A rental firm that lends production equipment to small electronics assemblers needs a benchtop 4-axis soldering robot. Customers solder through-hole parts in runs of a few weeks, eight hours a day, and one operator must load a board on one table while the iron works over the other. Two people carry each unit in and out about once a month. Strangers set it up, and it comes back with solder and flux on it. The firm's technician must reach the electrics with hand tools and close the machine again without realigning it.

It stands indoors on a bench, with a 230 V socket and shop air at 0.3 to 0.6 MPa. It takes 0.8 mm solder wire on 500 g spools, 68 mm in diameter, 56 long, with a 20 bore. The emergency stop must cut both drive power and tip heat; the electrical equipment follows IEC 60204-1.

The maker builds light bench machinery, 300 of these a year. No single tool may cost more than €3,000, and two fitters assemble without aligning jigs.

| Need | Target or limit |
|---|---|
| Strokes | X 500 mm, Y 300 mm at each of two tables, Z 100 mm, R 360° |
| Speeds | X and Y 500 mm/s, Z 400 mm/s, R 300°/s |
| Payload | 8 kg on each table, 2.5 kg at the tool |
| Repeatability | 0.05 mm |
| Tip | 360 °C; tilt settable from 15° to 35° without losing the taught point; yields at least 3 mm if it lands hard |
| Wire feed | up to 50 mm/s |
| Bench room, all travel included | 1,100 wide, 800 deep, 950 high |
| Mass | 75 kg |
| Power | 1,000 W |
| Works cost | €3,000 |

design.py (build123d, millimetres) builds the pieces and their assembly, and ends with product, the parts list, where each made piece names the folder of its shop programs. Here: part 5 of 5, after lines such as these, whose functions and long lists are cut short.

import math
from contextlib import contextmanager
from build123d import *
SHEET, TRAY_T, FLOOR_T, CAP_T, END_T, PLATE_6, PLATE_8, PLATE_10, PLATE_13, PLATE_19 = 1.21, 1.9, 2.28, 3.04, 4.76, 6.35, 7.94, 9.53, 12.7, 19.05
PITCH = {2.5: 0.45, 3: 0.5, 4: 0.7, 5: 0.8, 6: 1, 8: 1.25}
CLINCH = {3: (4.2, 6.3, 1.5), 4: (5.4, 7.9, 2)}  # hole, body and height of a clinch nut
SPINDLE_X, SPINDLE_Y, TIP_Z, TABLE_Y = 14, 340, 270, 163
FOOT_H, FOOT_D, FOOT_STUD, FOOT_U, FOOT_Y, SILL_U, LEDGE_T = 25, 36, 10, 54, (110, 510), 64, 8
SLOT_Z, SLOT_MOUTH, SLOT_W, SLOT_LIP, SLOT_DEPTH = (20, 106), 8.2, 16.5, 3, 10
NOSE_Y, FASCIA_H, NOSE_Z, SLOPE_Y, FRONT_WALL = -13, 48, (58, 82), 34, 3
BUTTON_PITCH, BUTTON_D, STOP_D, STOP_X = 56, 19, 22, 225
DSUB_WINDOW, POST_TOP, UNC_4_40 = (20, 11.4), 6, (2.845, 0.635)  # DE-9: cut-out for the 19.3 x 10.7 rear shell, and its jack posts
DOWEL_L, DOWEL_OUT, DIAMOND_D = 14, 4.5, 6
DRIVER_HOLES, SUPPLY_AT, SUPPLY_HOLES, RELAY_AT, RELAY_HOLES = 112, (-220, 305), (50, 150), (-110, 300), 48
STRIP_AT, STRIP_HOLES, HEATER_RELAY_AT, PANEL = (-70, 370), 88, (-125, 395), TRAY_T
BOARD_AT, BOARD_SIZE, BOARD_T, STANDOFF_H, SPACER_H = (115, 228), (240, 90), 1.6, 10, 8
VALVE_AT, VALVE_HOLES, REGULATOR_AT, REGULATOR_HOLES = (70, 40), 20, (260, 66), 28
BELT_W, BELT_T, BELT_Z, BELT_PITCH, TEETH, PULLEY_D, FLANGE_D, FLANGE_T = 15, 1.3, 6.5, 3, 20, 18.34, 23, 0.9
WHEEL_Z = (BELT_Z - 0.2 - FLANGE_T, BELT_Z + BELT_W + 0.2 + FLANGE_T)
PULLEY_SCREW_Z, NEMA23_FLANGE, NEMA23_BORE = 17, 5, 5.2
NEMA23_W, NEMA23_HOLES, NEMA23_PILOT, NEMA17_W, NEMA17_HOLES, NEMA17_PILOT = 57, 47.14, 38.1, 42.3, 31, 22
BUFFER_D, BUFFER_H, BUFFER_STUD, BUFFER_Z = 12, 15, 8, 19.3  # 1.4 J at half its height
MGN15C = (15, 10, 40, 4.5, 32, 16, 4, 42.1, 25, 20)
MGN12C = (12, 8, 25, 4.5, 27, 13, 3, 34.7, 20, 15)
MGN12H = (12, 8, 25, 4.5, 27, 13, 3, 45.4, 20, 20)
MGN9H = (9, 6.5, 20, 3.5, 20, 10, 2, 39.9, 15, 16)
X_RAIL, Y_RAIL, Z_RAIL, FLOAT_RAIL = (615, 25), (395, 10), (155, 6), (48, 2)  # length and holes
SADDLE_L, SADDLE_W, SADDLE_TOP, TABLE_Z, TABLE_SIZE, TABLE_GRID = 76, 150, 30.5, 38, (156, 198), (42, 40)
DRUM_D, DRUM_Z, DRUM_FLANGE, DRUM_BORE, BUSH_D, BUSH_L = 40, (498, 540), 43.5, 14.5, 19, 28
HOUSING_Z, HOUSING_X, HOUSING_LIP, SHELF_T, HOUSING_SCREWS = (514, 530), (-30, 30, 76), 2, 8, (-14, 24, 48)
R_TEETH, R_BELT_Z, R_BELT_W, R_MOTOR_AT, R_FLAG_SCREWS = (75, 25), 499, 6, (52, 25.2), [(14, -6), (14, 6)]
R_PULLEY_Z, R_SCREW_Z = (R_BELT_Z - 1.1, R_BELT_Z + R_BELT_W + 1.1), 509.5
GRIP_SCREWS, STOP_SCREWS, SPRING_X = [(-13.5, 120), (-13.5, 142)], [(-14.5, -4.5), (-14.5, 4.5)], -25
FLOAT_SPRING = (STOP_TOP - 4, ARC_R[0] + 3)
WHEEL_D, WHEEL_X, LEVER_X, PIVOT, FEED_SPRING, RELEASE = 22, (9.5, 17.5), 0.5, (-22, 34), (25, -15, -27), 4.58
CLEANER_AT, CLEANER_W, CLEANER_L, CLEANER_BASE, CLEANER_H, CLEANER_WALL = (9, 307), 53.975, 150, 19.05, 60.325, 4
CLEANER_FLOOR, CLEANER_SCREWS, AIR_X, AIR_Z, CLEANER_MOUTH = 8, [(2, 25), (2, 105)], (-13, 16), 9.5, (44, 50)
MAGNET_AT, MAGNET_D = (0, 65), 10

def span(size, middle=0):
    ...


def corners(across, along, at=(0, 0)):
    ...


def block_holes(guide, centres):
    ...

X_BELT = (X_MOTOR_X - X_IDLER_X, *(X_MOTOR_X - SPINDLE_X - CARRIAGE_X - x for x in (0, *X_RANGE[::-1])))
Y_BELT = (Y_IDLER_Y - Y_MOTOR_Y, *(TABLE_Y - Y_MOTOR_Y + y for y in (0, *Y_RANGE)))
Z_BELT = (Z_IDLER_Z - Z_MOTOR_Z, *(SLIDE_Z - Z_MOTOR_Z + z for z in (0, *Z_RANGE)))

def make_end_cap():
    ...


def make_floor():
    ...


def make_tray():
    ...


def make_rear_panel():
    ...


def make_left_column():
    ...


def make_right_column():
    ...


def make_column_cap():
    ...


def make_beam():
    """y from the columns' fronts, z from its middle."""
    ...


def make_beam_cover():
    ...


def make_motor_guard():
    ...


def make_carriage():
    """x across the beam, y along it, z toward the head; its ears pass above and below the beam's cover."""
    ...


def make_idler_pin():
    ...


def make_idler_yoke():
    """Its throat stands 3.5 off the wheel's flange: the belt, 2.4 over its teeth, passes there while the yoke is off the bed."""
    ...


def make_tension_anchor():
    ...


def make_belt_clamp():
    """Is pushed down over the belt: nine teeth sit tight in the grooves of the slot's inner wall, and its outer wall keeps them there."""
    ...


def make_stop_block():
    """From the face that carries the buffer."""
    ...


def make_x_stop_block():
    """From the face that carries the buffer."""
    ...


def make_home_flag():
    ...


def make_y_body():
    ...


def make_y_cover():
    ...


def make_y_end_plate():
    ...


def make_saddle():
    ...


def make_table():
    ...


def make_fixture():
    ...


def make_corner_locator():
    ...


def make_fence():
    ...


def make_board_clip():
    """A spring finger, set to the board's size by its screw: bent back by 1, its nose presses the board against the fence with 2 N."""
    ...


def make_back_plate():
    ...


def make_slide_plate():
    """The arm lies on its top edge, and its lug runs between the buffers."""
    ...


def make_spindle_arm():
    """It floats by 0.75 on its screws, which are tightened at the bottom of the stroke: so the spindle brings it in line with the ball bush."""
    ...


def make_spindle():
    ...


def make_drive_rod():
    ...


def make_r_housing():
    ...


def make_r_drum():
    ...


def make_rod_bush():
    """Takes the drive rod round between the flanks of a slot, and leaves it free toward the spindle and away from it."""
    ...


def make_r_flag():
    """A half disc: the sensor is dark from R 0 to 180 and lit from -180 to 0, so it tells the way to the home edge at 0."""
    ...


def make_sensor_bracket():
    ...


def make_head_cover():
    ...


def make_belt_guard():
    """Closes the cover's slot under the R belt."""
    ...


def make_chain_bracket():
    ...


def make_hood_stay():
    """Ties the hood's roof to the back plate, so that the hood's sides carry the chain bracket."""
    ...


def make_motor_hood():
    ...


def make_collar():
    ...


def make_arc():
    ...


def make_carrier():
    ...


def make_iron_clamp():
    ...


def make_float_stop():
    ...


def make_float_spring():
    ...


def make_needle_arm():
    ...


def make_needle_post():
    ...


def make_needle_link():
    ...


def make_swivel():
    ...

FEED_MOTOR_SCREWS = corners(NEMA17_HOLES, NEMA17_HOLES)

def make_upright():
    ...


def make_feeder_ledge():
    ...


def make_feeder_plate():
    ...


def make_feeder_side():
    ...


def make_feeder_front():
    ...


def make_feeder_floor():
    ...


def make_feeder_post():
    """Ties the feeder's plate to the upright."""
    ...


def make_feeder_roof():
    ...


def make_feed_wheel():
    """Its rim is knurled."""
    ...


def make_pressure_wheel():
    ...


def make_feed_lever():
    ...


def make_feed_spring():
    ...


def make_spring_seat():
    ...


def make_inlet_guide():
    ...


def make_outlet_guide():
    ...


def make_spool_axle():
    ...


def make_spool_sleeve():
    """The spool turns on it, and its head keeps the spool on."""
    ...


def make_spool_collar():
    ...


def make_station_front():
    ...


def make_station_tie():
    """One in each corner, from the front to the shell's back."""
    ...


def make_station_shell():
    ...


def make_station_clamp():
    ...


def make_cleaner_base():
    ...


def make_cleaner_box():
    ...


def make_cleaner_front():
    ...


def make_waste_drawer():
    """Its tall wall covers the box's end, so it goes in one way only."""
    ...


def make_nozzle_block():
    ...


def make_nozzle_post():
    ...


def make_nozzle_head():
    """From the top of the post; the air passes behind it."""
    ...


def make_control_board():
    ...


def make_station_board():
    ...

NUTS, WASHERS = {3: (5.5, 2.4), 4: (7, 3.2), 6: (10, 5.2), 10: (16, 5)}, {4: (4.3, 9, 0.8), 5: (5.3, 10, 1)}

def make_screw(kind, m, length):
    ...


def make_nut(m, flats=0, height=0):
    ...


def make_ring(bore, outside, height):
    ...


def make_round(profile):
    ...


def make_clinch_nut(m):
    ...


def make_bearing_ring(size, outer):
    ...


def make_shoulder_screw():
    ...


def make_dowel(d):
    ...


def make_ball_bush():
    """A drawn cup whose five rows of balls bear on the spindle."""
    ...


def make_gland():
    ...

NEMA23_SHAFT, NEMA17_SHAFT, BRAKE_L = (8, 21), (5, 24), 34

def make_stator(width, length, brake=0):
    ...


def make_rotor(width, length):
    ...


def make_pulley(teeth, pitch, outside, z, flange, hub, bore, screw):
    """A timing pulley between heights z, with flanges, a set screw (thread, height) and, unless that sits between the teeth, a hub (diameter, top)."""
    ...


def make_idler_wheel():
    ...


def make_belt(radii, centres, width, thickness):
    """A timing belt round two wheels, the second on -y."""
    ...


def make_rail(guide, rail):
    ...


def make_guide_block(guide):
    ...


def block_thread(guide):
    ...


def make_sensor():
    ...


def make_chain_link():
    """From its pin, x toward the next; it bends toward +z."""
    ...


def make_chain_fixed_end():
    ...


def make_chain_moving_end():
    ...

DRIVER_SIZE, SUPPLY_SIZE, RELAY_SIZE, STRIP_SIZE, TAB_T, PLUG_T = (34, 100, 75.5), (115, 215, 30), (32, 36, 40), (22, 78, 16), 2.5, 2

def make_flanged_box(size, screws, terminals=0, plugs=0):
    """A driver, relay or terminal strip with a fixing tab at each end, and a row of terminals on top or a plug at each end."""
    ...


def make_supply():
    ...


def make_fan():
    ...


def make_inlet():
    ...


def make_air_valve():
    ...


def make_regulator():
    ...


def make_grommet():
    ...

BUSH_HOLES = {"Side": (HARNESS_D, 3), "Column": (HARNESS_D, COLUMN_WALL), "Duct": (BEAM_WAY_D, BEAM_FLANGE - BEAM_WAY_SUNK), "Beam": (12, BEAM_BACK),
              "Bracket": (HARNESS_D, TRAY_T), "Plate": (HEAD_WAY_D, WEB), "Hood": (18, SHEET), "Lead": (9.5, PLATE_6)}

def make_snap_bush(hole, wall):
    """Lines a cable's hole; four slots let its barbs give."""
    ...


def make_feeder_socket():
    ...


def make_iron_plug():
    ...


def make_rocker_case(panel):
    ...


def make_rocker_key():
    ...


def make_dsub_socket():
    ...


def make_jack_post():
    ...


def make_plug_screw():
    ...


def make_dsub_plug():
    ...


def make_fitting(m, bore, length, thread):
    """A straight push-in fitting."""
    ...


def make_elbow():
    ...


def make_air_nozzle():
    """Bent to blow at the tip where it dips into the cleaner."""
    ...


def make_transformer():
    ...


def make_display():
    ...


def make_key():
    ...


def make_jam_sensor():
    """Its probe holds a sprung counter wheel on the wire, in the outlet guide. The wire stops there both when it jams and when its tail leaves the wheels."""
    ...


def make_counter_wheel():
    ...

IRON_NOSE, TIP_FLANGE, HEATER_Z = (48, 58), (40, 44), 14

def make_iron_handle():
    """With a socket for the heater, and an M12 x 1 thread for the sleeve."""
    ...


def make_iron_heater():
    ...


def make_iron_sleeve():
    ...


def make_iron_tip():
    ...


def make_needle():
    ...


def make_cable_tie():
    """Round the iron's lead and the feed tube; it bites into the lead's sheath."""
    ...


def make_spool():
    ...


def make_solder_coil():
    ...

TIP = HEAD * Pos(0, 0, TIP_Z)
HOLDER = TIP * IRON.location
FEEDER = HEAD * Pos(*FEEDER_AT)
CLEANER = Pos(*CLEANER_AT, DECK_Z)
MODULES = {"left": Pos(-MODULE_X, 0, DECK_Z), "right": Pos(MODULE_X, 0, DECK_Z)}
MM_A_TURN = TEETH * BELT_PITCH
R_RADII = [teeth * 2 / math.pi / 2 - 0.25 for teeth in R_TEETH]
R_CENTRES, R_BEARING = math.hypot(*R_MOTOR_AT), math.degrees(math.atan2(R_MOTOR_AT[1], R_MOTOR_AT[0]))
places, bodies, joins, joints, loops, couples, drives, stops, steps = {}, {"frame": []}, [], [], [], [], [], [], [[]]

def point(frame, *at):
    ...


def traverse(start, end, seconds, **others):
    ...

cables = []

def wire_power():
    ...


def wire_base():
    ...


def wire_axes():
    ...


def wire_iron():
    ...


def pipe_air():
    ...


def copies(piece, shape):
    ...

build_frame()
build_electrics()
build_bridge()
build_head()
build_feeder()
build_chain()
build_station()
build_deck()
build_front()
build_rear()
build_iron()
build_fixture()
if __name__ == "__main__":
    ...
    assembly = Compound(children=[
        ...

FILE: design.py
        *copies("Rocker case", make_rocker_case(FRONT_WALL)),  # Rocker case
        *copies("Green rocker", make_rocker_key()),  # Green rocker
        *copies("Red rocker", make_rocker_key()),  # Red rocker
        *copies("Programmer socket", make_dsub_socket()),  # Programmer socket
        *copies("Programmer plug", make_dsub_plug()),  # Programmer plug
        *copies("Jack post", make_jack_post()),  # Jack post
        *copies("Plug screw", make_plug_screw()),  # Plug screw
        *copies("End cap", make_end_cap()),  # End cap
        *copies("Cleaner box", make_cleaner_box()),  # Cleaner box
        *copies("Cleaner front", make_cleaner_front()),  # Cleaner front
        *copies("Magnet", make_round([(0, 0), (MAGNET_D, 0), (MAGNET_D, CLEANER_FLOOR), (0, CLEANER_FLOOR)])),  # Magnet
        *copies("Cleaner base", make_cleaner_base()),  # Cleaner base
        *copies("Air fitting 4", make_fitting(8, 4, 12, 6)),  # Air fitting 4
        *copies("Air fitting 6", make_fitting(8, 6, 14, 6)),  # Air fitting 6
        *copies("Nozzle block", make_nozzle_block()),  # Nozzle block
        *copies("Nozzle post", make_nozzle_post()),  # Nozzle post
        *copies("Nozzle head", make_nozzle_head()),  # Nozzle head
        *copies("Air elbow", make_elbow()),  # Air elbow
        *copies("Air nozzle", make_air_nozzle()),  # Air nozzle
        *copies("Waste drawer", make_waste_drawer()),  # Waste drawer
        *copies("Y body", make_y_body()),  # Y body
        *copies("Y rail", make_rail(MGN15C, Y_RAIL)),  # Y rail
        *copies("Y block", make_guide_block(MGN15C)),  # Y block

        *copies("Stop block", make_stop_block()),  # Stop block
        *copies("X stop block", make_x_stop_block()),  # X stop block
        *copies("Buffer", make_round([(0, -BUFFER_STUD), (4, -BUFFER_STUD), (4, 0), (BUFFER_D, 0), (BUFFER_D, BUFFER_H), (0, BUFFER_H)])),  # Buffer
        *copies("Long 57 motor stator", make_stator(NEMA23_W, 76)),  # Long 57 motor stator
        *copies("Long 57 motor rotor", make_rotor(NEMA23_W, 76)),  # Long 57 motor rotor
        *copies("Pulley 20T", make_pulley(TEETH, BELT_PITCH, PULLEY_D, WHEEL_Z, FLANGE_D, None, NEMA23_SHAFT[0], (4, PULLEY_SCREW_Z))),  # Pulley 20T
        *copies("Idler wheel", make_idler_wheel()),  # Idler wheel
        *copies("Bearing 695 inner ring", make_bearing_ring("695", outer=False)),  # Bearing 695 inner ring
        *copies("Bearing 695 outer ring", make_bearing_ring("695", outer=True)),  # Bearing 695 outer ring
        *copies("Idler pin", make_idler_pin()),  # Idler pin
        *copies("Idler yoke", make_idler_yoke()),  # Idler yoke
        *copies("Tension anchor", make_tension_anchor()),  # Tension anchor
        *copies("Home sensor", make_sensor()),  # Home sensor
        *copies("Y belt", make_belt([PULLEY_D / 2] * 2, -Y_BELT[0], BELT_W, BELT_T)),  # Y belt
        *copies("Belt clamp", make_belt_clamp()),  # Belt clamp
        *copies("Home flag", make_home_flag()),  # Home flag
        *copies("Saddle", make_saddle()),  # Saddle
        *copies("Y cover", make_y_cover()),  # Y cover
        *copies("Y end plate", make_y_end_plate()),  # Y end plate
        *copies("Table", make_table()),  # Table
        *copies("Left column", make_left_column()),  # Left column
        *copies("Right column", make_right_column()),  # Right column
        *copies("Column bush", make_snap_bush(*BUSH_HOLES["Column"])),  # Column bush
        *copies("Beam", make_beam()),  # Beam
        *copies("X rail", make_rail(MGN12C, X_RAIL)),  # X rail
        *copies("X block", make_guide_block(MGN12C)),  # X block
        *copies("X belt", make_belt([PULLEY_D / 2] * 2, -X_BELT[0], BELT_W, BELT_T)),  # X belt
        *copies("Carriage", make_carriage()),  # Carriage
        *copies("Beam bush", make_snap_bush(*BUSH_HOLES["Beam"])),  # Beam bush
        *copies("Duct bush", make_snap_bush(*BUSH_HOLES["Duct"])),  # Duct bush
        *copies("Motor guard", make_motor_guard()),  # Motor guard
        *copies("Column cap", make_column_cap()),  # Column cap
        *copies("Beam cover", make_beam_cover()),  # Beam cover
        *copies("Back plate", make_back_plate()),  # Back plate
        *copies("Plate bush", make_snap_bush(*BUSH_HOLES["Plate"])),  # Plate bush
        *copies("Z rail", make_rail(MGN12H, Z_RAIL)),  # Z rail
        *copies("Z block", make_guide_block(MGN12H)),  # Z block
        *copies("Brake motor stator", make_stator(NEMA23_W, 56, BRAKE_L)),  # Brake motor stator
        *copies("Brake motor rotor", make_rotor(NEMA23_W, 56)),  # Brake motor rotor
        *copies("Z belt", make_belt([PULLEY_D / 2] * 2, -Z_BELT[0], BELT_W, BELT_T)),  # Z belt
        *copies("R housing", make_r_housing()),  # R housing
        *copies("Bearing 6808 inner ring", make_bearing_ring("6808", outer=False)),  # Bearing 6808 inner ring
        *copies("Bearing 6808 outer ring", make_bearing_ring("6808", outer=True)),  # Bearing 6808 outer ring
        *copies("Washer M4", make_ring(*WASHERS[4])),  # Washer M4
        *copies("R drum", make_r_drum()),  # R drum
        *copies("Spindle bush", make_ball_bush()),  # Spindle bush
        *copies("Rod bush", make_rod_bush()),  # Rod bush
        *copies("R flag", make_r_flag()),  # R flag
        *copies("Pulley 75T", make_pulley(R_TEETH[0], 2, 2 * R_RADII[0], R_PULLEY_Z, 0, (46, HOUSING_Z[0] - 1), DRUM_D, (3, R_SCREW_Z))),  # Pulley 75T
        *copies("Long 42 motor stator", make_stator(NEMA17_W, 48)),  # Long 42 motor stator
        *copies("Long 42 motor rotor", make_rotor(NEMA17_W, 48)),  # Long 42 motor rotor
        *copies("Pulley 25T", make_pulley(R_TEETH[1], 2, 2 * R_RADII[1], R_PULLEY_Z, 19, (13, HOUSING_Z[0] - 1), NEMA17_SHAFT[0], (3, R_SCREW_Z))),  # Pulley 25T
        *copies("R belt", make_belt(R_RADII, R_CENTRES, R_BELT_W, 0.7)),  # R belt
        *copies("Sensor bracket", make_sensor_bracket()),  # Sensor bracket
        *copies("Spindle arm", make_spindle_arm()),  # Spindle arm
        *copies("Bearing 6900 inner ring", make_bearing_ring("6900", outer=False)),  # Bearing 6900 inner ring
        *copies("Bearing 6900 outer ring", make_bearing_ring("6900", outer=True)),  # Bearing 6900 outer ring
        *copies("Slide plate", make_slide_plate()),  # Slide plate
        *copies("Spindle", make_spindle()),  # Spindle
        *copies("Spindle nut", make_nut(10)),  # Spindle nut
        *copies("Belt guard", make_belt_guard()),  # Belt guard
        *copies("Head cover", make_head_cover()),  # Head cover
        *copies("Feeder plate", make_feeder_plate()),  # Feeder plate
        *copies("Feeder post", make_feeder_post()),  # Feeder post
        *copies("Short 42 motor stator", make_stator(NEMA17_W, 40)),  # Short 42 motor stator
        *copies("Short 42 motor rotor", make_rotor(NEMA17_W, 40)),  # Short 42 motor rotor
        *copies("Feed lever", make_feed_lever()),  # Feed lever
        *copies("Washer M5", make_ring(*WASHERS[5])),  # Washer M5
        *copies("Pressure wheel", make_pressure_wheel()),  # Pressure wheel
        *copies("Shoulder screw", make_shoulder_screw()),  # Shoulder screw
        *copies("Feed wheel", make_feed_wheel()),  # Feed wheel
        *copies("Feed spring", make_feed_spring()),  # Feed spring
        *copies("Spring seat", make_spring_seat()),  # Spring seat
        *copies("Inlet guide", make_inlet_guide()),  # Inlet guide
        *copies("Outlet guide", make_outlet_guide()),  # Outlet guide
        *copies("Tube fitting", make_fitting(5, 3, 17, 4)),  # Tube fitting
        *copies("Jam sensor", make_jam_sensor()),  # Jam sensor
        *copies("Counter wheel", make_counter_wheel()),  # Counter wheel
        *copies("Upright", make_upright()),  # Upright
        *copies("Lead bush", make_snap_bush(*BUSH_HOLES["Lead"])),  # Lead bush
        *copies("Feeder floor", make_feeder_floor()),  # Feeder floor
        *copies("Feeder socket", make_feeder_socket()),  # Feeder socket
        *copies("Iron plug", make_iron_plug()),  # Iron plug
        *copies("Feeder roof", make_feeder_roof()),  # Feeder roof
        *copies("Feeder side", make_feeder_side()),  # Feeder side
        *copies("Feeder front", make_feeder_front()),  # Feeder front
        *copies("Feeder ledge", make_feeder_ledge()),  # Feeder ledge
        *copies("Spool axle", make_spool_axle()),  # Spool axle
        *copies("Spool", make_spool()),  # Spool
        *copies("Solder coil", make_solder_coil()),  # Solder coil
        *copies("Spool sleeve", make_spool_sleeve()),  # Spool sleeve
        *copies("Spool collar", make_spool_collar()),  # Spool collar
        *copies("Chain bracket", make_chain_bracket()),  # Chain bracket
        *copies("Clinch nut M3", make_clinch_nut(3)),  # Clinch nut M3
        *copies("Bracket bush", make_snap_bush(*BUSH_HOLES["Bracket"])),  # Bracket bush
        *copies("Chain fixed end", make_chain_fixed_end()),  # Chain fixed end
        *copies("Chain link", make_chain_link()),  # Chain link
        *copies("Chain moving end", make_chain_moving_end()),  # Chain moving end
        *copies("Hood stay", make_hood_stay()),  # Hood stay
        *copies("Motor hood", make_motor_hood()),  # Motor hood
        *copies("Hood bush", make_snap_bush(*BUSH_HOLES["Hood"])),  # Hood bush
        *copies("Collar", make_collar()),  # Collar
        *copies("Drive rod", make_drive_rod()),  # Drive rod
        *copies("Iron clamp", make_iron_clamp()),  # Iron clamp
        *copies("Float rail", make_rail(MGN9H, FLOAT_RAIL)),  # Float rail
        *copies("Float block", make_guide_block(MGN9H)),  # Float block
        *copies("Float stop", make_float_stop()),  # Float stop
        *copies("Iron handle", make_iron_handle()),  # Iron handle
        *copies("Iron heater", make_iron_heater()),  # Iron heater
        *copies("Carrier", make_carrier()),  # Carrier
        *copies("Float spring", make_float_spring()),  # Float spring
        *copies("Arc", make_arc()),  # Arc
        *copies("Needle arm", make_needle_arm()),  # Needle arm
        *copies("Iron tip", make_iron_tip()),  # Iron tip
        *copies("Iron sleeve", make_iron_sleeve()),  # Iron sleeve
        *copies("Needle post", make_needle_post()),  # Needle post
        *copies("Needle link", make_needle_link()),  # Needle link
        *copies("Swivel", make_swivel()),  # Swivel
        *copies("Needle", make_needle()),  # Needle
        *copies("Cable tie", make_cable_tie()),  # Cable tie
        *copies("Station front", make_station_front()),  # Station front
        *copies("Clinch nut M4", make_clinch_nut(4)),  # Clinch nut M4
        *copies("Standoff", make_ring(3, 4.2, STANDOFF_H)),  # Standoff
        *copies("Fibre washer", make_ring(3.2, 7, STANDOFF_H - SPACER_H - SHEET)),  # Fibre washer
        *copies("Spacer", make_nut(3, 5, SPACER_H)),  # Spacer
        *copies("Station board", make_station_board()),  # Station board
        *copies("Display", make_display()),  # Display
        *copies("Key", make_key()),  # Key
        *copies("Station rocker case", make_rocker_case(SHEET)),  # Station rocker case
        *copies("Station rocker", make_rocker_key()),  # Station rocker
        *copies("Station tie", make_station_tie()),  # Station tie
        *copies("Station shell", make_station_shell()),  # Station shell
        *copies("Transformer", make_transformer()),  # Transformer
        *copies("Nut M6", make_nut(6)),  # Nut M6
        *copies("Gland", make_gland()),  # Gland
        *copies("Gland nut", make_nut(12, 15, 4)),  # Gland nut
        *copies("Iron socket", make_round([(0, -9), (16, -9), (16, 0), (19, 0), (19, 14), (15, 16), (13, 34), (0, 34)])),  # Iron socket
        *copies("Socket nut", make_nut(16, 19, 3)),  # Socket nut
        *copies("Station foot", make_round([(0, 0), (14, 0), (14, -5), (12, -7), (0, -7)])),  # Station foot
        *copies("Station clamp", make_station_clamp()),  # Station clamp
        *copies("Dowel", make_dowel(4)),  # Dowel
        *copies("Fixture", make_fixture()),  # Fixture
        *copies("Corner locator", make_corner_locator()),  # Corner locator
        *copies("Fence", make_fence()),  # Fence
        *copies("Board clip", make_board_clip()),  # Board clip
        *copies("Rear panel", make_rear_panel()),  # Rear panel
        *copies("Fan", make_fan()),  # Fan
        *copies("Mains inlet", make_inlet()),  # Mains inlet
        *copies("Nut M3", make_nut(3)),  # Nut M3
        *copies("Air valve", make_air_valve()),  # Air valve
        *copies("Regulator", make_regulator()),  # Regulator
        *copies("Grommet", make_grommet()),  # Grommet
        *copies("Floor", make_floor()),  # Floor
        *copies("Tray", make_tray()),  # Tray
        *copies("Power supply", make_supply()),  # Power supply
        *copies("Step driver", make_flanged_box(DRIVER_SIZE, DRIVER_HOLES, plugs=PLUG_T)),  # Step driver
        *copies("Stop relay", make_flanged_box(RELAY_SIZE, RELAY_HOLES)),  # Stop relay
        *copies("Heater relay", make_flanged_box(RELAY_SIZE, RELAY_HOLES)),  # Heater relay
        *copies("Terminal strip", make_flanged_box(STRIP_SIZE, STRIP_HOLES, 4)),  # Terminal strip
        *copies("Control board", make_control_board()),  # Control board
        *copies("Foot", make_round([(0, FOOT_STUD + FLOOR_T), (8, FOOT_STUD + FLOOR_T), (8, 0), (FOOT_D, 0), (FOOT_D - 4, -FOOT_H), (0, -FOOT_H)])),  # Foot
        *copies("Button screw M3x5", make_screw("Button", 3, 5)),  # Button screw M3x5
        *copies("Button screw M3x6", make_screw("Button", 3, 6)),  # Button screw M3x6
        *copies("Button screw M3x8", make_screw("Button", 3, 8)),  # Button screw M3x8
        *copies("Button screw M3x10", make_screw("Button", 3, 10)),  # Button screw M3x10
        *copies("Button screw M3x12", make_screw("Button", 3, 12)),  # Button screw M3x12
        *copies("Button screw M3x16", make_screw("Button", 3, 16)),  # Button screw M3x16
        *copies("Button screw M4x6", make_screw("Button", 4, 6)),  # Button screw M4x6
        *copies("Button screw M4x8", make_screw("Button", 4, 8)),  # Button screw M4x8
        *copies("Button screw M4x10", make_screw("Button", 4, 10)),  # Button screw M4x10
        *copies("Button screw M4x14", make_screw("Button", 4, 14)),  # Button screw M4x14
        *copies("Button screw M4x35", make_screw("Button", 4, 35)),  # Button screw M4x35
        *copies("Button screw M5x12", make_screw("Button", 5, 12)),  # Button screw M5x12
        *copies("Button screw M5x16", make_screw("Button", 5, 16)),  # Button screw M5x16
        *copies("Cap screw M3x5", make_screw("Cap", 3, 5)),  # Cap screw M3x5
        *copies("Cap screw M3x6", make_screw("Cap", 3, 6)),  # Cap screw M3x6
        *copies("Cap screw M3x8", make_screw("Cap", 3, 8)),  # Cap screw M3x8
        *copies("Cap screw M3x10", make_screw("Cap", 3, 10)),  # Cap screw M3x10
        *copies("Cap screw M3x12", make_screw("Cap", 3, 12)),  # Cap screw M3x12
        *copies("Cap screw M3x16", make_screw("Cap", 3, 16)),  # Cap screw M3x16
        *copies("Cap screw M3x20", make_screw("Cap", 3, 20)),  # Cap screw M3x20
        *copies("Cap screw M3x25", make_screw("Cap", 3, 25)),  # Cap screw M3x25
        *copies("Cap screw M4x10", make_screw("Cap", 4, 10)),  # Cap screw M4x10
        *copies("Cap screw M4x12", make_screw("Cap", 4, 12)),  # Cap screw M4x12
        *copies("Cap screw M4x14", make_screw("Cap", 4, 14)),  # Cap screw M4x14
        *copies("Cap screw M4x16", make_screw("Cap", 4, 16)),  # Cap screw M4x16
        *copies("Cap screw M4x20", make_screw("Cap", 4, 20)),  # Cap screw M4x20
        *copies("Cap screw M4x25", make_screw("Cap", 4, 25)),  # Cap screw M4x25
        *copies("Cap screw M4x30", make_screw("Cap", 4, 30)),  # Cap screw M4x30
        *copies("Cap screw M4x35", make_screw("Cap", 4, 35)),  # Cap screw M4x35
        *copies("Cap screw M4x45", make_screw("Cap", 4, 45)),  # Cap screw M4x45
        *copies("Cap screw M5x10", make_screw("Cap", 5, 10)),  # Cap screw M5x10
        *copies("Cap screw M5x16", make_screw("Cap", 5, 16)),  # Cap screw M5x16
        *copies("Cap screw M5x25", make_screw("Cap", 5, 25)),  # Cap screw M5x25
        *copies("Cap screw M6x12", make_screw("Cap", 6, 12)),  # Cap screw M6x12
        *copies("Cap screw M6x16", make_screw("Cap", 6, 16)),  # Cap screw M6x16
        *copies("Cap screw M6x50", make_screw("Cap", 6, 50)),  # Cap screw M6x50
        *copies("Countersunk screw M3x10", make_screw("Countersunk", 3, 10)),  # Countersunk screw M3x10
        *copies("Countersunk screw M3x12", make_screw("Countersunk", 3, 12)),  # Countersunk screw M3x12
        *copies("Countersunk screw M3x16", make_screw("Countersunk", 3, 16)),  # Countersunk screw M3x16
        *copies("Countersunk screw M4x16", make_screw("Countersunk", 4, 16)),  # Countersunk screw M4x16
        *copies("Hex screw M3x20", make_screw("Hex", 3, 20)),  # Hex screw M3x20
        *copies("Set screw M3x3", make_screw("Set", 3, 3)),  # Set screw M3x3
        *copies("Set screw M3x4", make_screw("Set", 3, 4)),  # Set screw M3x4
        *copies("Set screw M3x12", make_screw("Set", 3, 12)),  # Set screw M3x12
        *copies("Set screw M4x4", make_screw("Set", 4, 4)),  # Set screw M4x4
        *copies("Set screw M5x6", make_screw("Set", 5, 6)),  # Set screw M5x6
    ])


    def made(name, material, finish, **words):
        return {"folder": name.lower().replace(" ", "_"), "material": material, "finish": finish, **words}

    def thread(m, start, end, male=False, pitch=0):
        return {"male": male, "d": m, "pitch": pitch or PITCH[m], "from": list(start), "to": list(end)}

    def unit(name, finish, grams, *threads, **words):
        return {"bought": name, "finish": finish, "grams": grams, **({"threads": list(threads)} if threads else {}), **words}

    def tapped_face(points, m, z0, z1):
        return [thread(m, (*p, z0), (*p, z1)) for p in points]

    def guide_pieces(axis, guide, rail, code, rail_grams, block_grams):
        name = f"linear guide {code}, rail {rail[0]} long"
        return {f"{axis} rail": unit(name, "steel", rail_grams), f"{axis} block": unit(name, "steel", block_grams, *tapped_face(block_holes(guide, [(0, 0)]), 3, guide[5], guide[5] - block_thread(guide)))}

    def motor_pieces(piece, name, grams, *threads):
        return {f"{piece} stator": unit(name, "black paint", round(0.75 * grams), *threads), f"{piece} rotor": unit(name, "steel", round(0.25 * grams))}

    EXTRUDED, PLATE, STEEL, STAINLESS, LAMINATE = "aluminium 6063-T6", "aluminium 6061-T6", "steel DC01", "stainless steel 303", "phenolic laminate"
    SILVER, PALE, GREY, BLACK = "#d3d8dc anodised aluminium", "#d3d8dc paint", "#66747c paint", "#151515 paint"
    STANDARDS = {"Cap": "ISO4762", "Button": "ISO7380", "Countersunk": "ISO10642", "Set": "ISO4026", "Hex": "ISO4017"}
    STOP_NAME, ROCKER_NAME = "emergency stop button 22 mm, two NC contacts 24 V 3 A", "rocker switch KCD4, two poles, 250 V 16 A"
    IRON_NAME = "soldering iron 24 V 150 W with ceramic heater, insulated K thermocouple, earthed tip and thermal fuse"
    SENSOR_NAME = "wire motion sensor with sprung counter wheel, one pulse a mm, 24 V NPN"
    SPOOL_NAME = "spool of 0.8 mm solder wire, 500 g"

    # Cut edges that a hand meets are broken 0.2 to 0.5 before coating: what is not tumbled is brushed
    pieces = {
        **{name: made(name, EXTRUDED, SILVER) for name in ("Left side", "Right side", "Cross member", "Front profile", "Left column", "Right column", "Beam", "Beam cover", "Carriage", "Y body", "Y cover", "Saddle")},
        **{name: made(name, PLATE, SILVER) for name in ("End cap", "Deck", "Column cap", "Y end plate", "Table", "Station clamp", "Upright", "Feeder ledge", "Feeder plate", "Feeder side", "Feeder front", "Feeder floor", "Feeder roof",
                                                        "Collar", "Arc", "Carrier", "Iron clamp", "Float stop", "Needle arm", "Needle link", "Nozzle block", "Spool collar", "Outlet guide")},
        **{name: made(name, PLATE, "aluminium") for name in ("Left corner block", "Right corner block", "Idler yoke", "Tension anchor", "Belt clamp", "Stop block", "X stop block", "Sensor bracket", "Hood stay", "Feeder post", "Station tie", "Back plate", "Slide plate", "Spindle arm", "R housing", "R drum", "Feed lever")},
        **{name: made(name, PLATE, BLACK) for name in ("Cleaner base", "Cleaner box", "Cleaner front")},
        **{name: made(name, PLATE, "black anodised aluminium") for name in ("Nozzle head", "Spring seat")},
        **{name: made(name, STEEL, "zinc steel") for name in ("Floor", "Tray", "Home flag", "R flag", "Chain bracket", "Belt guard")},
        **{name: made(name, STEEL, GREY) for name in ("Head cover", "Motor hood")},
        **{name: made(name, STEEL, PALE) for name in ("Rear panel", "Motor guard")},
        **{name: made(name, STEEL, BLACK) for name in ("Station front", "Station shell", "Waste drawer")},
        **{name: made(name, STAINLESS, "stainless steel") for name in ("Idler pin", "Swivel", "Spool axle", "Pressure wheel")},
        **{name: made(name, "acetal (POM)", "white plastic") for name in ("Inlet guide", "Board clip", "Rod bush")},
        **{name: made(name, "FR4", "green plastic") for name in ("Control board", "Station board")},
        **{name: made(name, "hardened shaft steel", "chrome") for name in ("Drive rod", "Needle post", "Nozzle post")},
        "Spindle": made("Spindle", "hardened shaft steel", "steel"),
        "Spool sleeve": made("Spool sleeve", "acetal (POM)", "black plastic"),
        "Feed wheel": made("Feed wheel", "steel C45", "steel"),
        "Fixture": made("Fixture", LAMINATE, "#b9692c plastic"),
        "Corner locator": made("Corner locator", LAMINATE, "#8f452a plastic"),
        "Fence": made("Fence", LAMINATE, "#f58a2c plastic"),

        # Set screws and all screws in moving bodies go in with medium thread locker
        **{name: {"bought": f"{STANDARDS[name.split()[0]]} {name.split()[2]}", "finish": "stainless steel"} for name in places if name.split()[0] in STANDARDS and name.split()[1:2] == ["screw"]},
        **{f"Nut M{m}": {"bought": f"ISO4032 M{m}"} for m in (3, 4, 6)},
        **{f"Washer M{m}": {"bought": f"ISO7089 M{m}"} for m in WASHERS},
        **{f"Clinch nut M{m}": {"bought": f"CLINCH M{m}"} for m in CLINCH},
        **{f"Bearing {size} {ring} ring": {"bought": f"BEARING {size}"} for size in ("695", "6900") for ring in ("inner", "outer")},
        **{f"Bearing 6808 {ring} ring": unit("ball bearing 6808-2RS C2, 40 x 52 x 7", "steel", 16) for ring in ("inner", "outer")},
        "Spindle nut": {"bought": "ISO4035 M10x1"},
        "Dowel": {"bought": f"ISO2338 4x{DOWEL_L}"}, "Dowel 5": {"bought": f"ISO2338 5x{DOWEL_L}"},
        "Diamond pin": unit(f"diamond locating pin, ground, head {DIAMOND_D} g6, shank 4 m6, {DOWEL_L} long", "steel", 1.6),
        "Standoff": {"bought": f"STANDOFF M3x{STANDOFF_H}", "finish": "blackened steel"},
        "Earth stud": {"bought": "STUD M4x12"},
        "Gland": {"bought": "GLAND M12", "finish": "black plastic"},
        "Gland nut": unit("gland lock nut M12 x 1.5", "black plastic", 1, thread(12, (0, 0, 0), (0, 0, 4), pitch=1.5)),
        "Station foot": {"bought": "FOOT 14x7", "finish": "black rubber"},
        "Spacer": unit("threaded spacer M3 x 8", "brass", 1, thread(3, (0, 0, 0), (0, 0, SPACER_H))),
        "Fibre washer": unit("fibre washer 3.2 x 7 x 0.8", "#8f452a plastic", 0.1),
        "Earth lug": unit("ring terminal M4", "copper", 0.6),
        "Lock washer": unit("serrated lock washer DIN 6798 A 4.3", "zinc steel", 0.2),
        "Magnet": {"bought": f"MAGNET {MAGNET_D}x{CLEANER_FLOOR}"},
        "Feeder socket": unit("keyed panel socket M12 x 1, 7 pins, 5 A", "black plastic", 8, thread(12, (0, 0, 0), (0, 0, -9), male=True, pitch=1), thread(12, (0, 0, 2), (0, 0, 10), male=True, pitch=1)),
        "Iron plug": unit("keyed cable plug with ring nut M12 x 1, 7 pins, 5 A", "black plastic", 10, thread(12, (0, 0, 3), (0, 0, 10), pitch=1)),
        "T-nut": unit("T-slot nut M6 for an 8 mm slot", "zinc steel", 13, thread(6, (0, 0, -0.5), (0, 0, 1 - SLOT_DEPTH))),
        "Foot": unit("rubber foot 36 x 25 with M8 stud", "black rubber", 45, thread(8, (0, 0, 0), (0, 0, FOOT_STUD + FLOOR_T), male=True)),
        "Buffer": unit("rubber buffer 12 x 15 with M4 stud, 60 Shore A", "black rubber", 4, thread(4, (0, 0, 0), (0, 0, -BUFFER_STUD), male=True)),
        "Shoulder screw": unit("shoulder screw 5 x 8.5, M4", "stainless steel", 4, thread(4, (0, 0, 0), (0, 0, -7), male=True)),
        "Spindle bush": unit("linear ball bush KH1228-PP, 12 x 19 x 28, sealed and greased", "steel", 19),
        **guide_pieces("X", MGN12C, X_RAIL, "MGN12C", 400, 34), **guide_pieces("Y", MGN15C, Y_RAIL, "MGN15C", 419, 59),
        **guide_pieces("Z", MGN12H, Z_RAIL, "MGN12H", 101, 54), **guide_pieces("Float", MGN9H, FLOAT_RAIL, "MGN9H", 18, 26),
        **motor_pieces("Long 57 motor", "stepper motor NEMA 23, 57 x 76, shaft 8 x 21 with flat, 2 N m, 24 V 3 A", 1050),
        **motor_pieces("Brake motor", "stepper motor NEMA 23, 57 x 56, shaft 8 x 21 with flat, 1.2 N m, 24 V 2.8 A, with 24 V power-off brake of 1.2 N m", 1100),
        **motor_pieces("Long 42 motor", "stepper motor NEMA 17, 42 x 48, 0.45 N m, 24 V 1.5 A", 360, *tapped_face(FEED_MOTOR_SCREWS, 3, 0, -8)),
        **motor_pieces("Short 42 motor", "stepper motor NEMA 17, 42 x 40, 0.4 N m, 24 V 1.5 A", 280, *tapped_face(FEED_MOTOR_SCREWS, 3, 0, -8)),
        "Pulley 20T": unit("timing pulley HTD 3M, 20 teeth, bore 8, without hub", "aluminium", 10, thread(4, (0, 8, PULLEY_SCREW_Z), (0, 4, PULLEY_SCREW_Z))),
        "Pulley 75T": unit("timing pulley 2GT, 75 teeth, bore 40", "aluminium", 19, thread(3, (0, 23, R_SCREW_Z), (0, 20, R_SCREW_Z))),
        "Pulley 25T": unit("timing pulley 2GT, 25 teeth, bore 5", "aluminium", 6, thread(3, (0, 6.5, R_SCREW_Z), (0, 2.5, R_SCREW_Z))),
        **{f"{axis} belt": unit(f"timing belt HTD 3M, 15 wide, {2 * -belt[0] + MM_A_TURN} long", "black rubber", round(-belt[0] * 0.075), material="rubber") for axis, belt in (("X", X_BELT), ("Y", Y_BELT), ("Z", Z_BELT))},
        "R belt": unit("timing belt 2GT-220, 6 wide", "black rubber", 2, material="rubber"),
        "Idler wheel": unit("timing idler pulley HTD 3M, 20 teeth, bored 13 for two bearings", "aluminium", 7),
        "Home sensor": unit("slotted photo sensor 24 V NPN", "black plastic", 4),
        "Jam sensor": unit(SENSOR_NAME, "black plastic", 16), "Counter wheel": unit(SENSOR_NAME, "steel", 0.4),
        **{name: unit("drag chain 14 x 28, pitch 22, 34 links, end brackets with cable-tie combs", "black plastic", 6, material="PA6") for name in ("Chain link", "Chain fixed end", "Chain moving end")},
        "Feed spring": made("Feed spring", "spring steel", "steel"),
        "Float spring": made("Float spring", "spring steel", "steel"),
        "Tube fitting": unit("push-in fitting M5 for 3 mm tube", "white plastic", 3, thread(5, (0, 0, 0), (0, 0, -4), male=True)),
        **{f"Air fitting {d}": unit(f"push-in fitting M8 x 1 for {d} mm tube", "brass", 8, thread(8, (0, 0, 0), (0, 0, -6), male=True, pitch=1)) for d in (4, 6)},
        "Air elbow": unit("push-in elbow M5 for 4 mm tube", "black plastic", 5, thread(5, (0, 0, 0), (0, 0, -4), male=True)),
        "Air nozzle": unit("bendable air nozzle M5", "stainless steel", 3, thread(5, (0, 0, 0), (0, 0, -4), male=True)),
        "Air valve": unit("solenoid air valve 2/2, 24 V 3 W", "aluminium", 110, *tapped_face([(x, 0) for x in span(VALVE_HOLES)], 3, 0, 8)),
        "Regulator": unit("air filter regulator, 0 to 0.8 MPa", "aluminium", 220, *tapped_face([(x, 0) for x in span(REGULATOR_HOLES)], 4, 0, 9)),
        "Grommet": unit("rubber grommet 7 x 10", "black rubber", 1, material="rubber"),
        **{f"{name} bush": unit(f"snap bushing for a {hole} mm hole", "black plastic", 2, material="PA6") for name, (hole, _) in BUSH_HOLES.items()},
        "Button": unit("metal push button 19 mm, 24 V 1 A", "stainless steel", 18, thread(BUTTON_D, (0, 0, 0), (0, 0, -16), male=True, pitch=1)),
        "Button nut": unit("panel nut M19 x 1", "stainless steel", 3, thread(BUTTON_D, (0, 0, 0), (0, 0, 3), pitch=1)),
        "Stop button": unit(STOP_NAME, "yellow plastic", 35, thread(STOP_D, (0, 0, 0), (0, 0, -14), male=True, pitch=1)),
        "Stop cap": unit(STOP_NAME, "#e01812 plastic", 10),
        "Stop nut": unit("panel nut M22 x 1", "black plastic", 2, thread(STOP_D, (0, 0, 0), (0, 0, 4), pitch=1)),
        **{name: unit(ROCKER_NAME, "black plastic", 12, material="PA6") for name in ("Rocker case", "Station rocker case")},
        "Green rocker": unit(ROCKER_NAME, "#2aa876 plastic", 2),
        **{name: unit(ROCKER_NAME, "#c8140e plastic", 2) for name in ("Red rocker", "Station rocker")},
        "Programmer socket": unit("D-sub socket DE-9", "zinc steel", 7),
        "Programmer plug": unit("D-sub plug DE-9 with hood", "black plastic", 20),
        "Jack post": unit("D-sub jack post, M3 to 4-40 UNC", "brass", 1, thread(3, (0, 0, 1), (0, 0, -4), male=True), thread(UNC_4_40[0], (0, 0, POST_TOP), (0, 0, 2), pitch=UNC_4_40[1])),
        "Plug screw": unit("D-sub thumb screw 4-40 UNC", "black plastic", 2, thread(UNC_4_40[0], (0, 0, 8), (0, 0, 2.5), male=True, pitch=UNC_4_40[1])),
        "Mains inlet": unit("mains inlet IEC C14 with filter and 6.3 A fuse, 250 V", "black plastic", 60),
        "Power supply": unit("power supply 230 V to 24 V 14.6 A, 350 W", "aluminium", 760, *tapped_face(corners(*SUPPLY_HOLES), 4, 0, 5)),
        "Step driver": unit("stepper driver DM542, 20 to 50 V, 4.2 A peak", "black paint", 280),
        "Stop relay": unit("power relay, 24 V coil, contacts 30 A", "black plastic", 70),
        "Heater relay": unit("power relay, 24 V coil, contacts 250 V 16 A", "black plastic", 70),
        "Terminal strip": unit("terminal strip, 2 x 8 ways, 25 A", "black plastic", 60),
        "Fan": unit("fan 80 x 25, 24 V 2 W", "black plastic", 80),
        "Transformer": unit("toroidal transformer 230 V to 24 V, 160 VA, with thermal fuse", "black plastic", 1650),
        "Display": unit("graphic LCD module 128 x 64, 5 V", "#5f7f78 plastic", 35),
        "Key": unit("tactile switch 12 x 12 with round cap", "#f2dc6a plastic", 2),
        "Iron socket": unit("round connector GX16, 7 pins, 5 A, with its plug", "zinc steel", 25, thread(16, (0, 0, 0), (0, 0, -9), male=True, pitch=1)),
        "Socket nut": unit("panel nut M16 x 1", "zinc steel", 3, thread(16, (0, 0, 0), (0, 0, 3), pitch=1)),
        "Iron heater": unit(IRON_NAME, "white plastic", 4),
        "Iron handle": unit(IRON_NAME, "stainless steel", 90, thread(12, (0, 0, IRON_NOSE[0]), (0, 0, IRON_NOSE[1] + 2), male=True, pitch=1)),
        "Iron sleeve": unit("tip sleeve with nut M12 x 1", "#b9ab8e paint", 18, thread(12, (0, 0, 46), (0, 0, IRON_NOSE[1]), pitch=1)),
        "Iron tip": unit("soldering tip 8.5 x 44, iron-plated copper", "blackened steel", 12),
        "Needle": unit("solder feed needle for 0.8 mm wire, with tube ferrule", "stainless steel", 8),
        "Cable tie": unit("cable tie 2.5 x 100", "white plastic", 0.1, material="PA6"),
        "Spool": unit(SPOOL_NAME, "#5cb577 plastic", 30, prop=True), "Solder coil": unit(SPOOL_NAME, "steel", 500, prop=True),
    }

    # 230 V, 6.3 A: inlet with fuse and filter, red rocker, then the 24 V supply and, by a three-core cord whose live core is looped through the heater relay, the station's rocker and transformer.
    # Earth: from the inlet to the floor's stud, and on to the supply, the rear panel, the left side, the front profile and the deck; by the cord to the station's shell and front, and from there to the iron's tip.
    # Earth points and dowel holes are masked from the coats, so the dowels bond the Y modules, the right side and the bridge.
    # 24 V, 14.6 A from the supply: the control board (fused 3 A), and through the stop relay (30 A) and the terminal strip the six drivers (4.2 A peak each).
    # One contact of the stop button feeds the heater relay's coil and, through the green rocker, the stop relay's coil, the brake and the air valve; its second contact is a board input.
    # The board reads the voltage behind the green rocker and, by a third core to the relay, that on the drivers. If either fails it drops relay and brake, and wants reset and homing;
    # it frees the brake only a second after the drivers have power, and does not start if they have it while the relay is off.
    # Drivers, from the left: Y left, X, Z, R, Y right, feed; each has a step and direction cable from the board and a four-core cable to its motor (3 A, 3 A, 2.8 A, 1.5 A, 3 A, 1.5 A).
    # Board outputs at 24 V: Z brake 0.25 A, air valve 0.13 A, fan 0.1 A. Board inputs: five home sensors, the pulses of the jam sensor and six buttons. 5 V and 3.3 V are made on the board; the programmer has RS-232.
    # On the control board each pin-out has a plug of its own: JST XH for signals, XA for the stop circuit and PH for coils and fan, each series in several pin counts.
    # X, Z, R, feed, brake and sensor cables go up the right column and along the beam's duct; all but those of X go on through the drag chain.
    # 24 V, 6.7 A from the station's transformer: its board, which switches the iron's heater and reads its thermocouple. Seven pins (two for each heater lead, two for the thermocouple, one for the tip's earth)
    # run from the GX16 socket through the harness to the socket under the feeder, where the iron's own short lead plugs in.
    # Air, 0.3 to 0.6 MPa: regulator, valve, the cleaner's base, nozzle.
    wire_power()
    wire_base()
    wire_axes()
    wire_iron()
    pipe_air()

    product = {
        "name": "Twin-table four-axis soldering robot",
        "yearly": 300,
        "pieces": pieces,
        "bodies": bodies,
        "joins": joins,
        "joints": joints,
        "stops": stops,
        "couples": couples,
        "loops": loops,
        "springs": [{"copy": "Feed spring-1", "from": ["head", point(FEEDER, LEVER_X + PLATE_8 / 2, FEED_SPRING[0], FEED_SPRING[2] - 2)], "to": ["lever", point(FEEDER, LEVER_X + PLATE_8 / 2, FEED_SPRING[0], FEED_SPRING[1] + 2)]},
                    {"copy": "Float spring-1", "from": ["iron", point(HOLDER, SPRING_X, 0, FLOAT_SPRING[0])], "to": ["arc", point(HOLDER, SPRING_X, 0, FLOAT_SPRING[1])]}],
        "drives": drives,
        "tools": [{"on": "Iron tip-1", "at": point(TIP, 0, 0, 0), "payload_kg": 2.5},
                  *({"on": f"Table-{k + 1}", "at": point(module, 0, TABLE_Y, TABLE_Z + PLATE_8), "payload_kg": 8} for k, module in enumerate(MODULES.values()))],
        "cables": cables,
        "order": steps[0],
        "show": [*traverse(0, -3, 0.7, Y_left=(0, 200), R=(0, 90)),
                 {"move": {"Z": -63}, "seconds": 0.4}, {"move": {"feed": 90, "spool": -33}, "seconds": 0.3}, {"move": {"Z": -40}, "seconds": 0.2},
                 {"move": {"Y left": 150, "R": -90}, "seconds": 0.6},
                 {"move": {"Z": -63}, "seconds": 0.2}, {"move": {"feed": 180, "spool": -66}, "seconds": 0.3}, {"move": {"Z": 0}, "seconds": 0.3},
                 *traverse(-3, 2, 1, Y_left=(150, 0), Y_right=(0, 180), R=(-90, 45)),
                 {"move": {"Z": -72}, "seconds": 0.4}, {"move": {"feed": 300, "spool": -110, "Y right": 210}, "seconds": 0.5}, {"move": {"Z": 0}, "seconds": 0.3},
                 *traverse(2, 0, 0.6, Y_right=(210, 0), R=(45, 0)),
                 {"move": {"Z": -55}, "seconds": 0.3}, {"move": {"Z": 0}, "seconds": 0.3}],
        "spec": {"size": [850, None, 900], "grams": 68000, "volts": 230, "watts": 1000, "hot": {"Iron heater-1": 400, "Iron tip-1": 360, "Iron handle-1": 55},
                 "flows": [{"of": "air", "bar": 6, "in": point(CLEANER, AIR_X[1], CLEANER_L + 10, AIR_Z), "out": point(CLEANER, AIR_X[0], -8, AIR_Z), "bore": 2.5}]},
    }
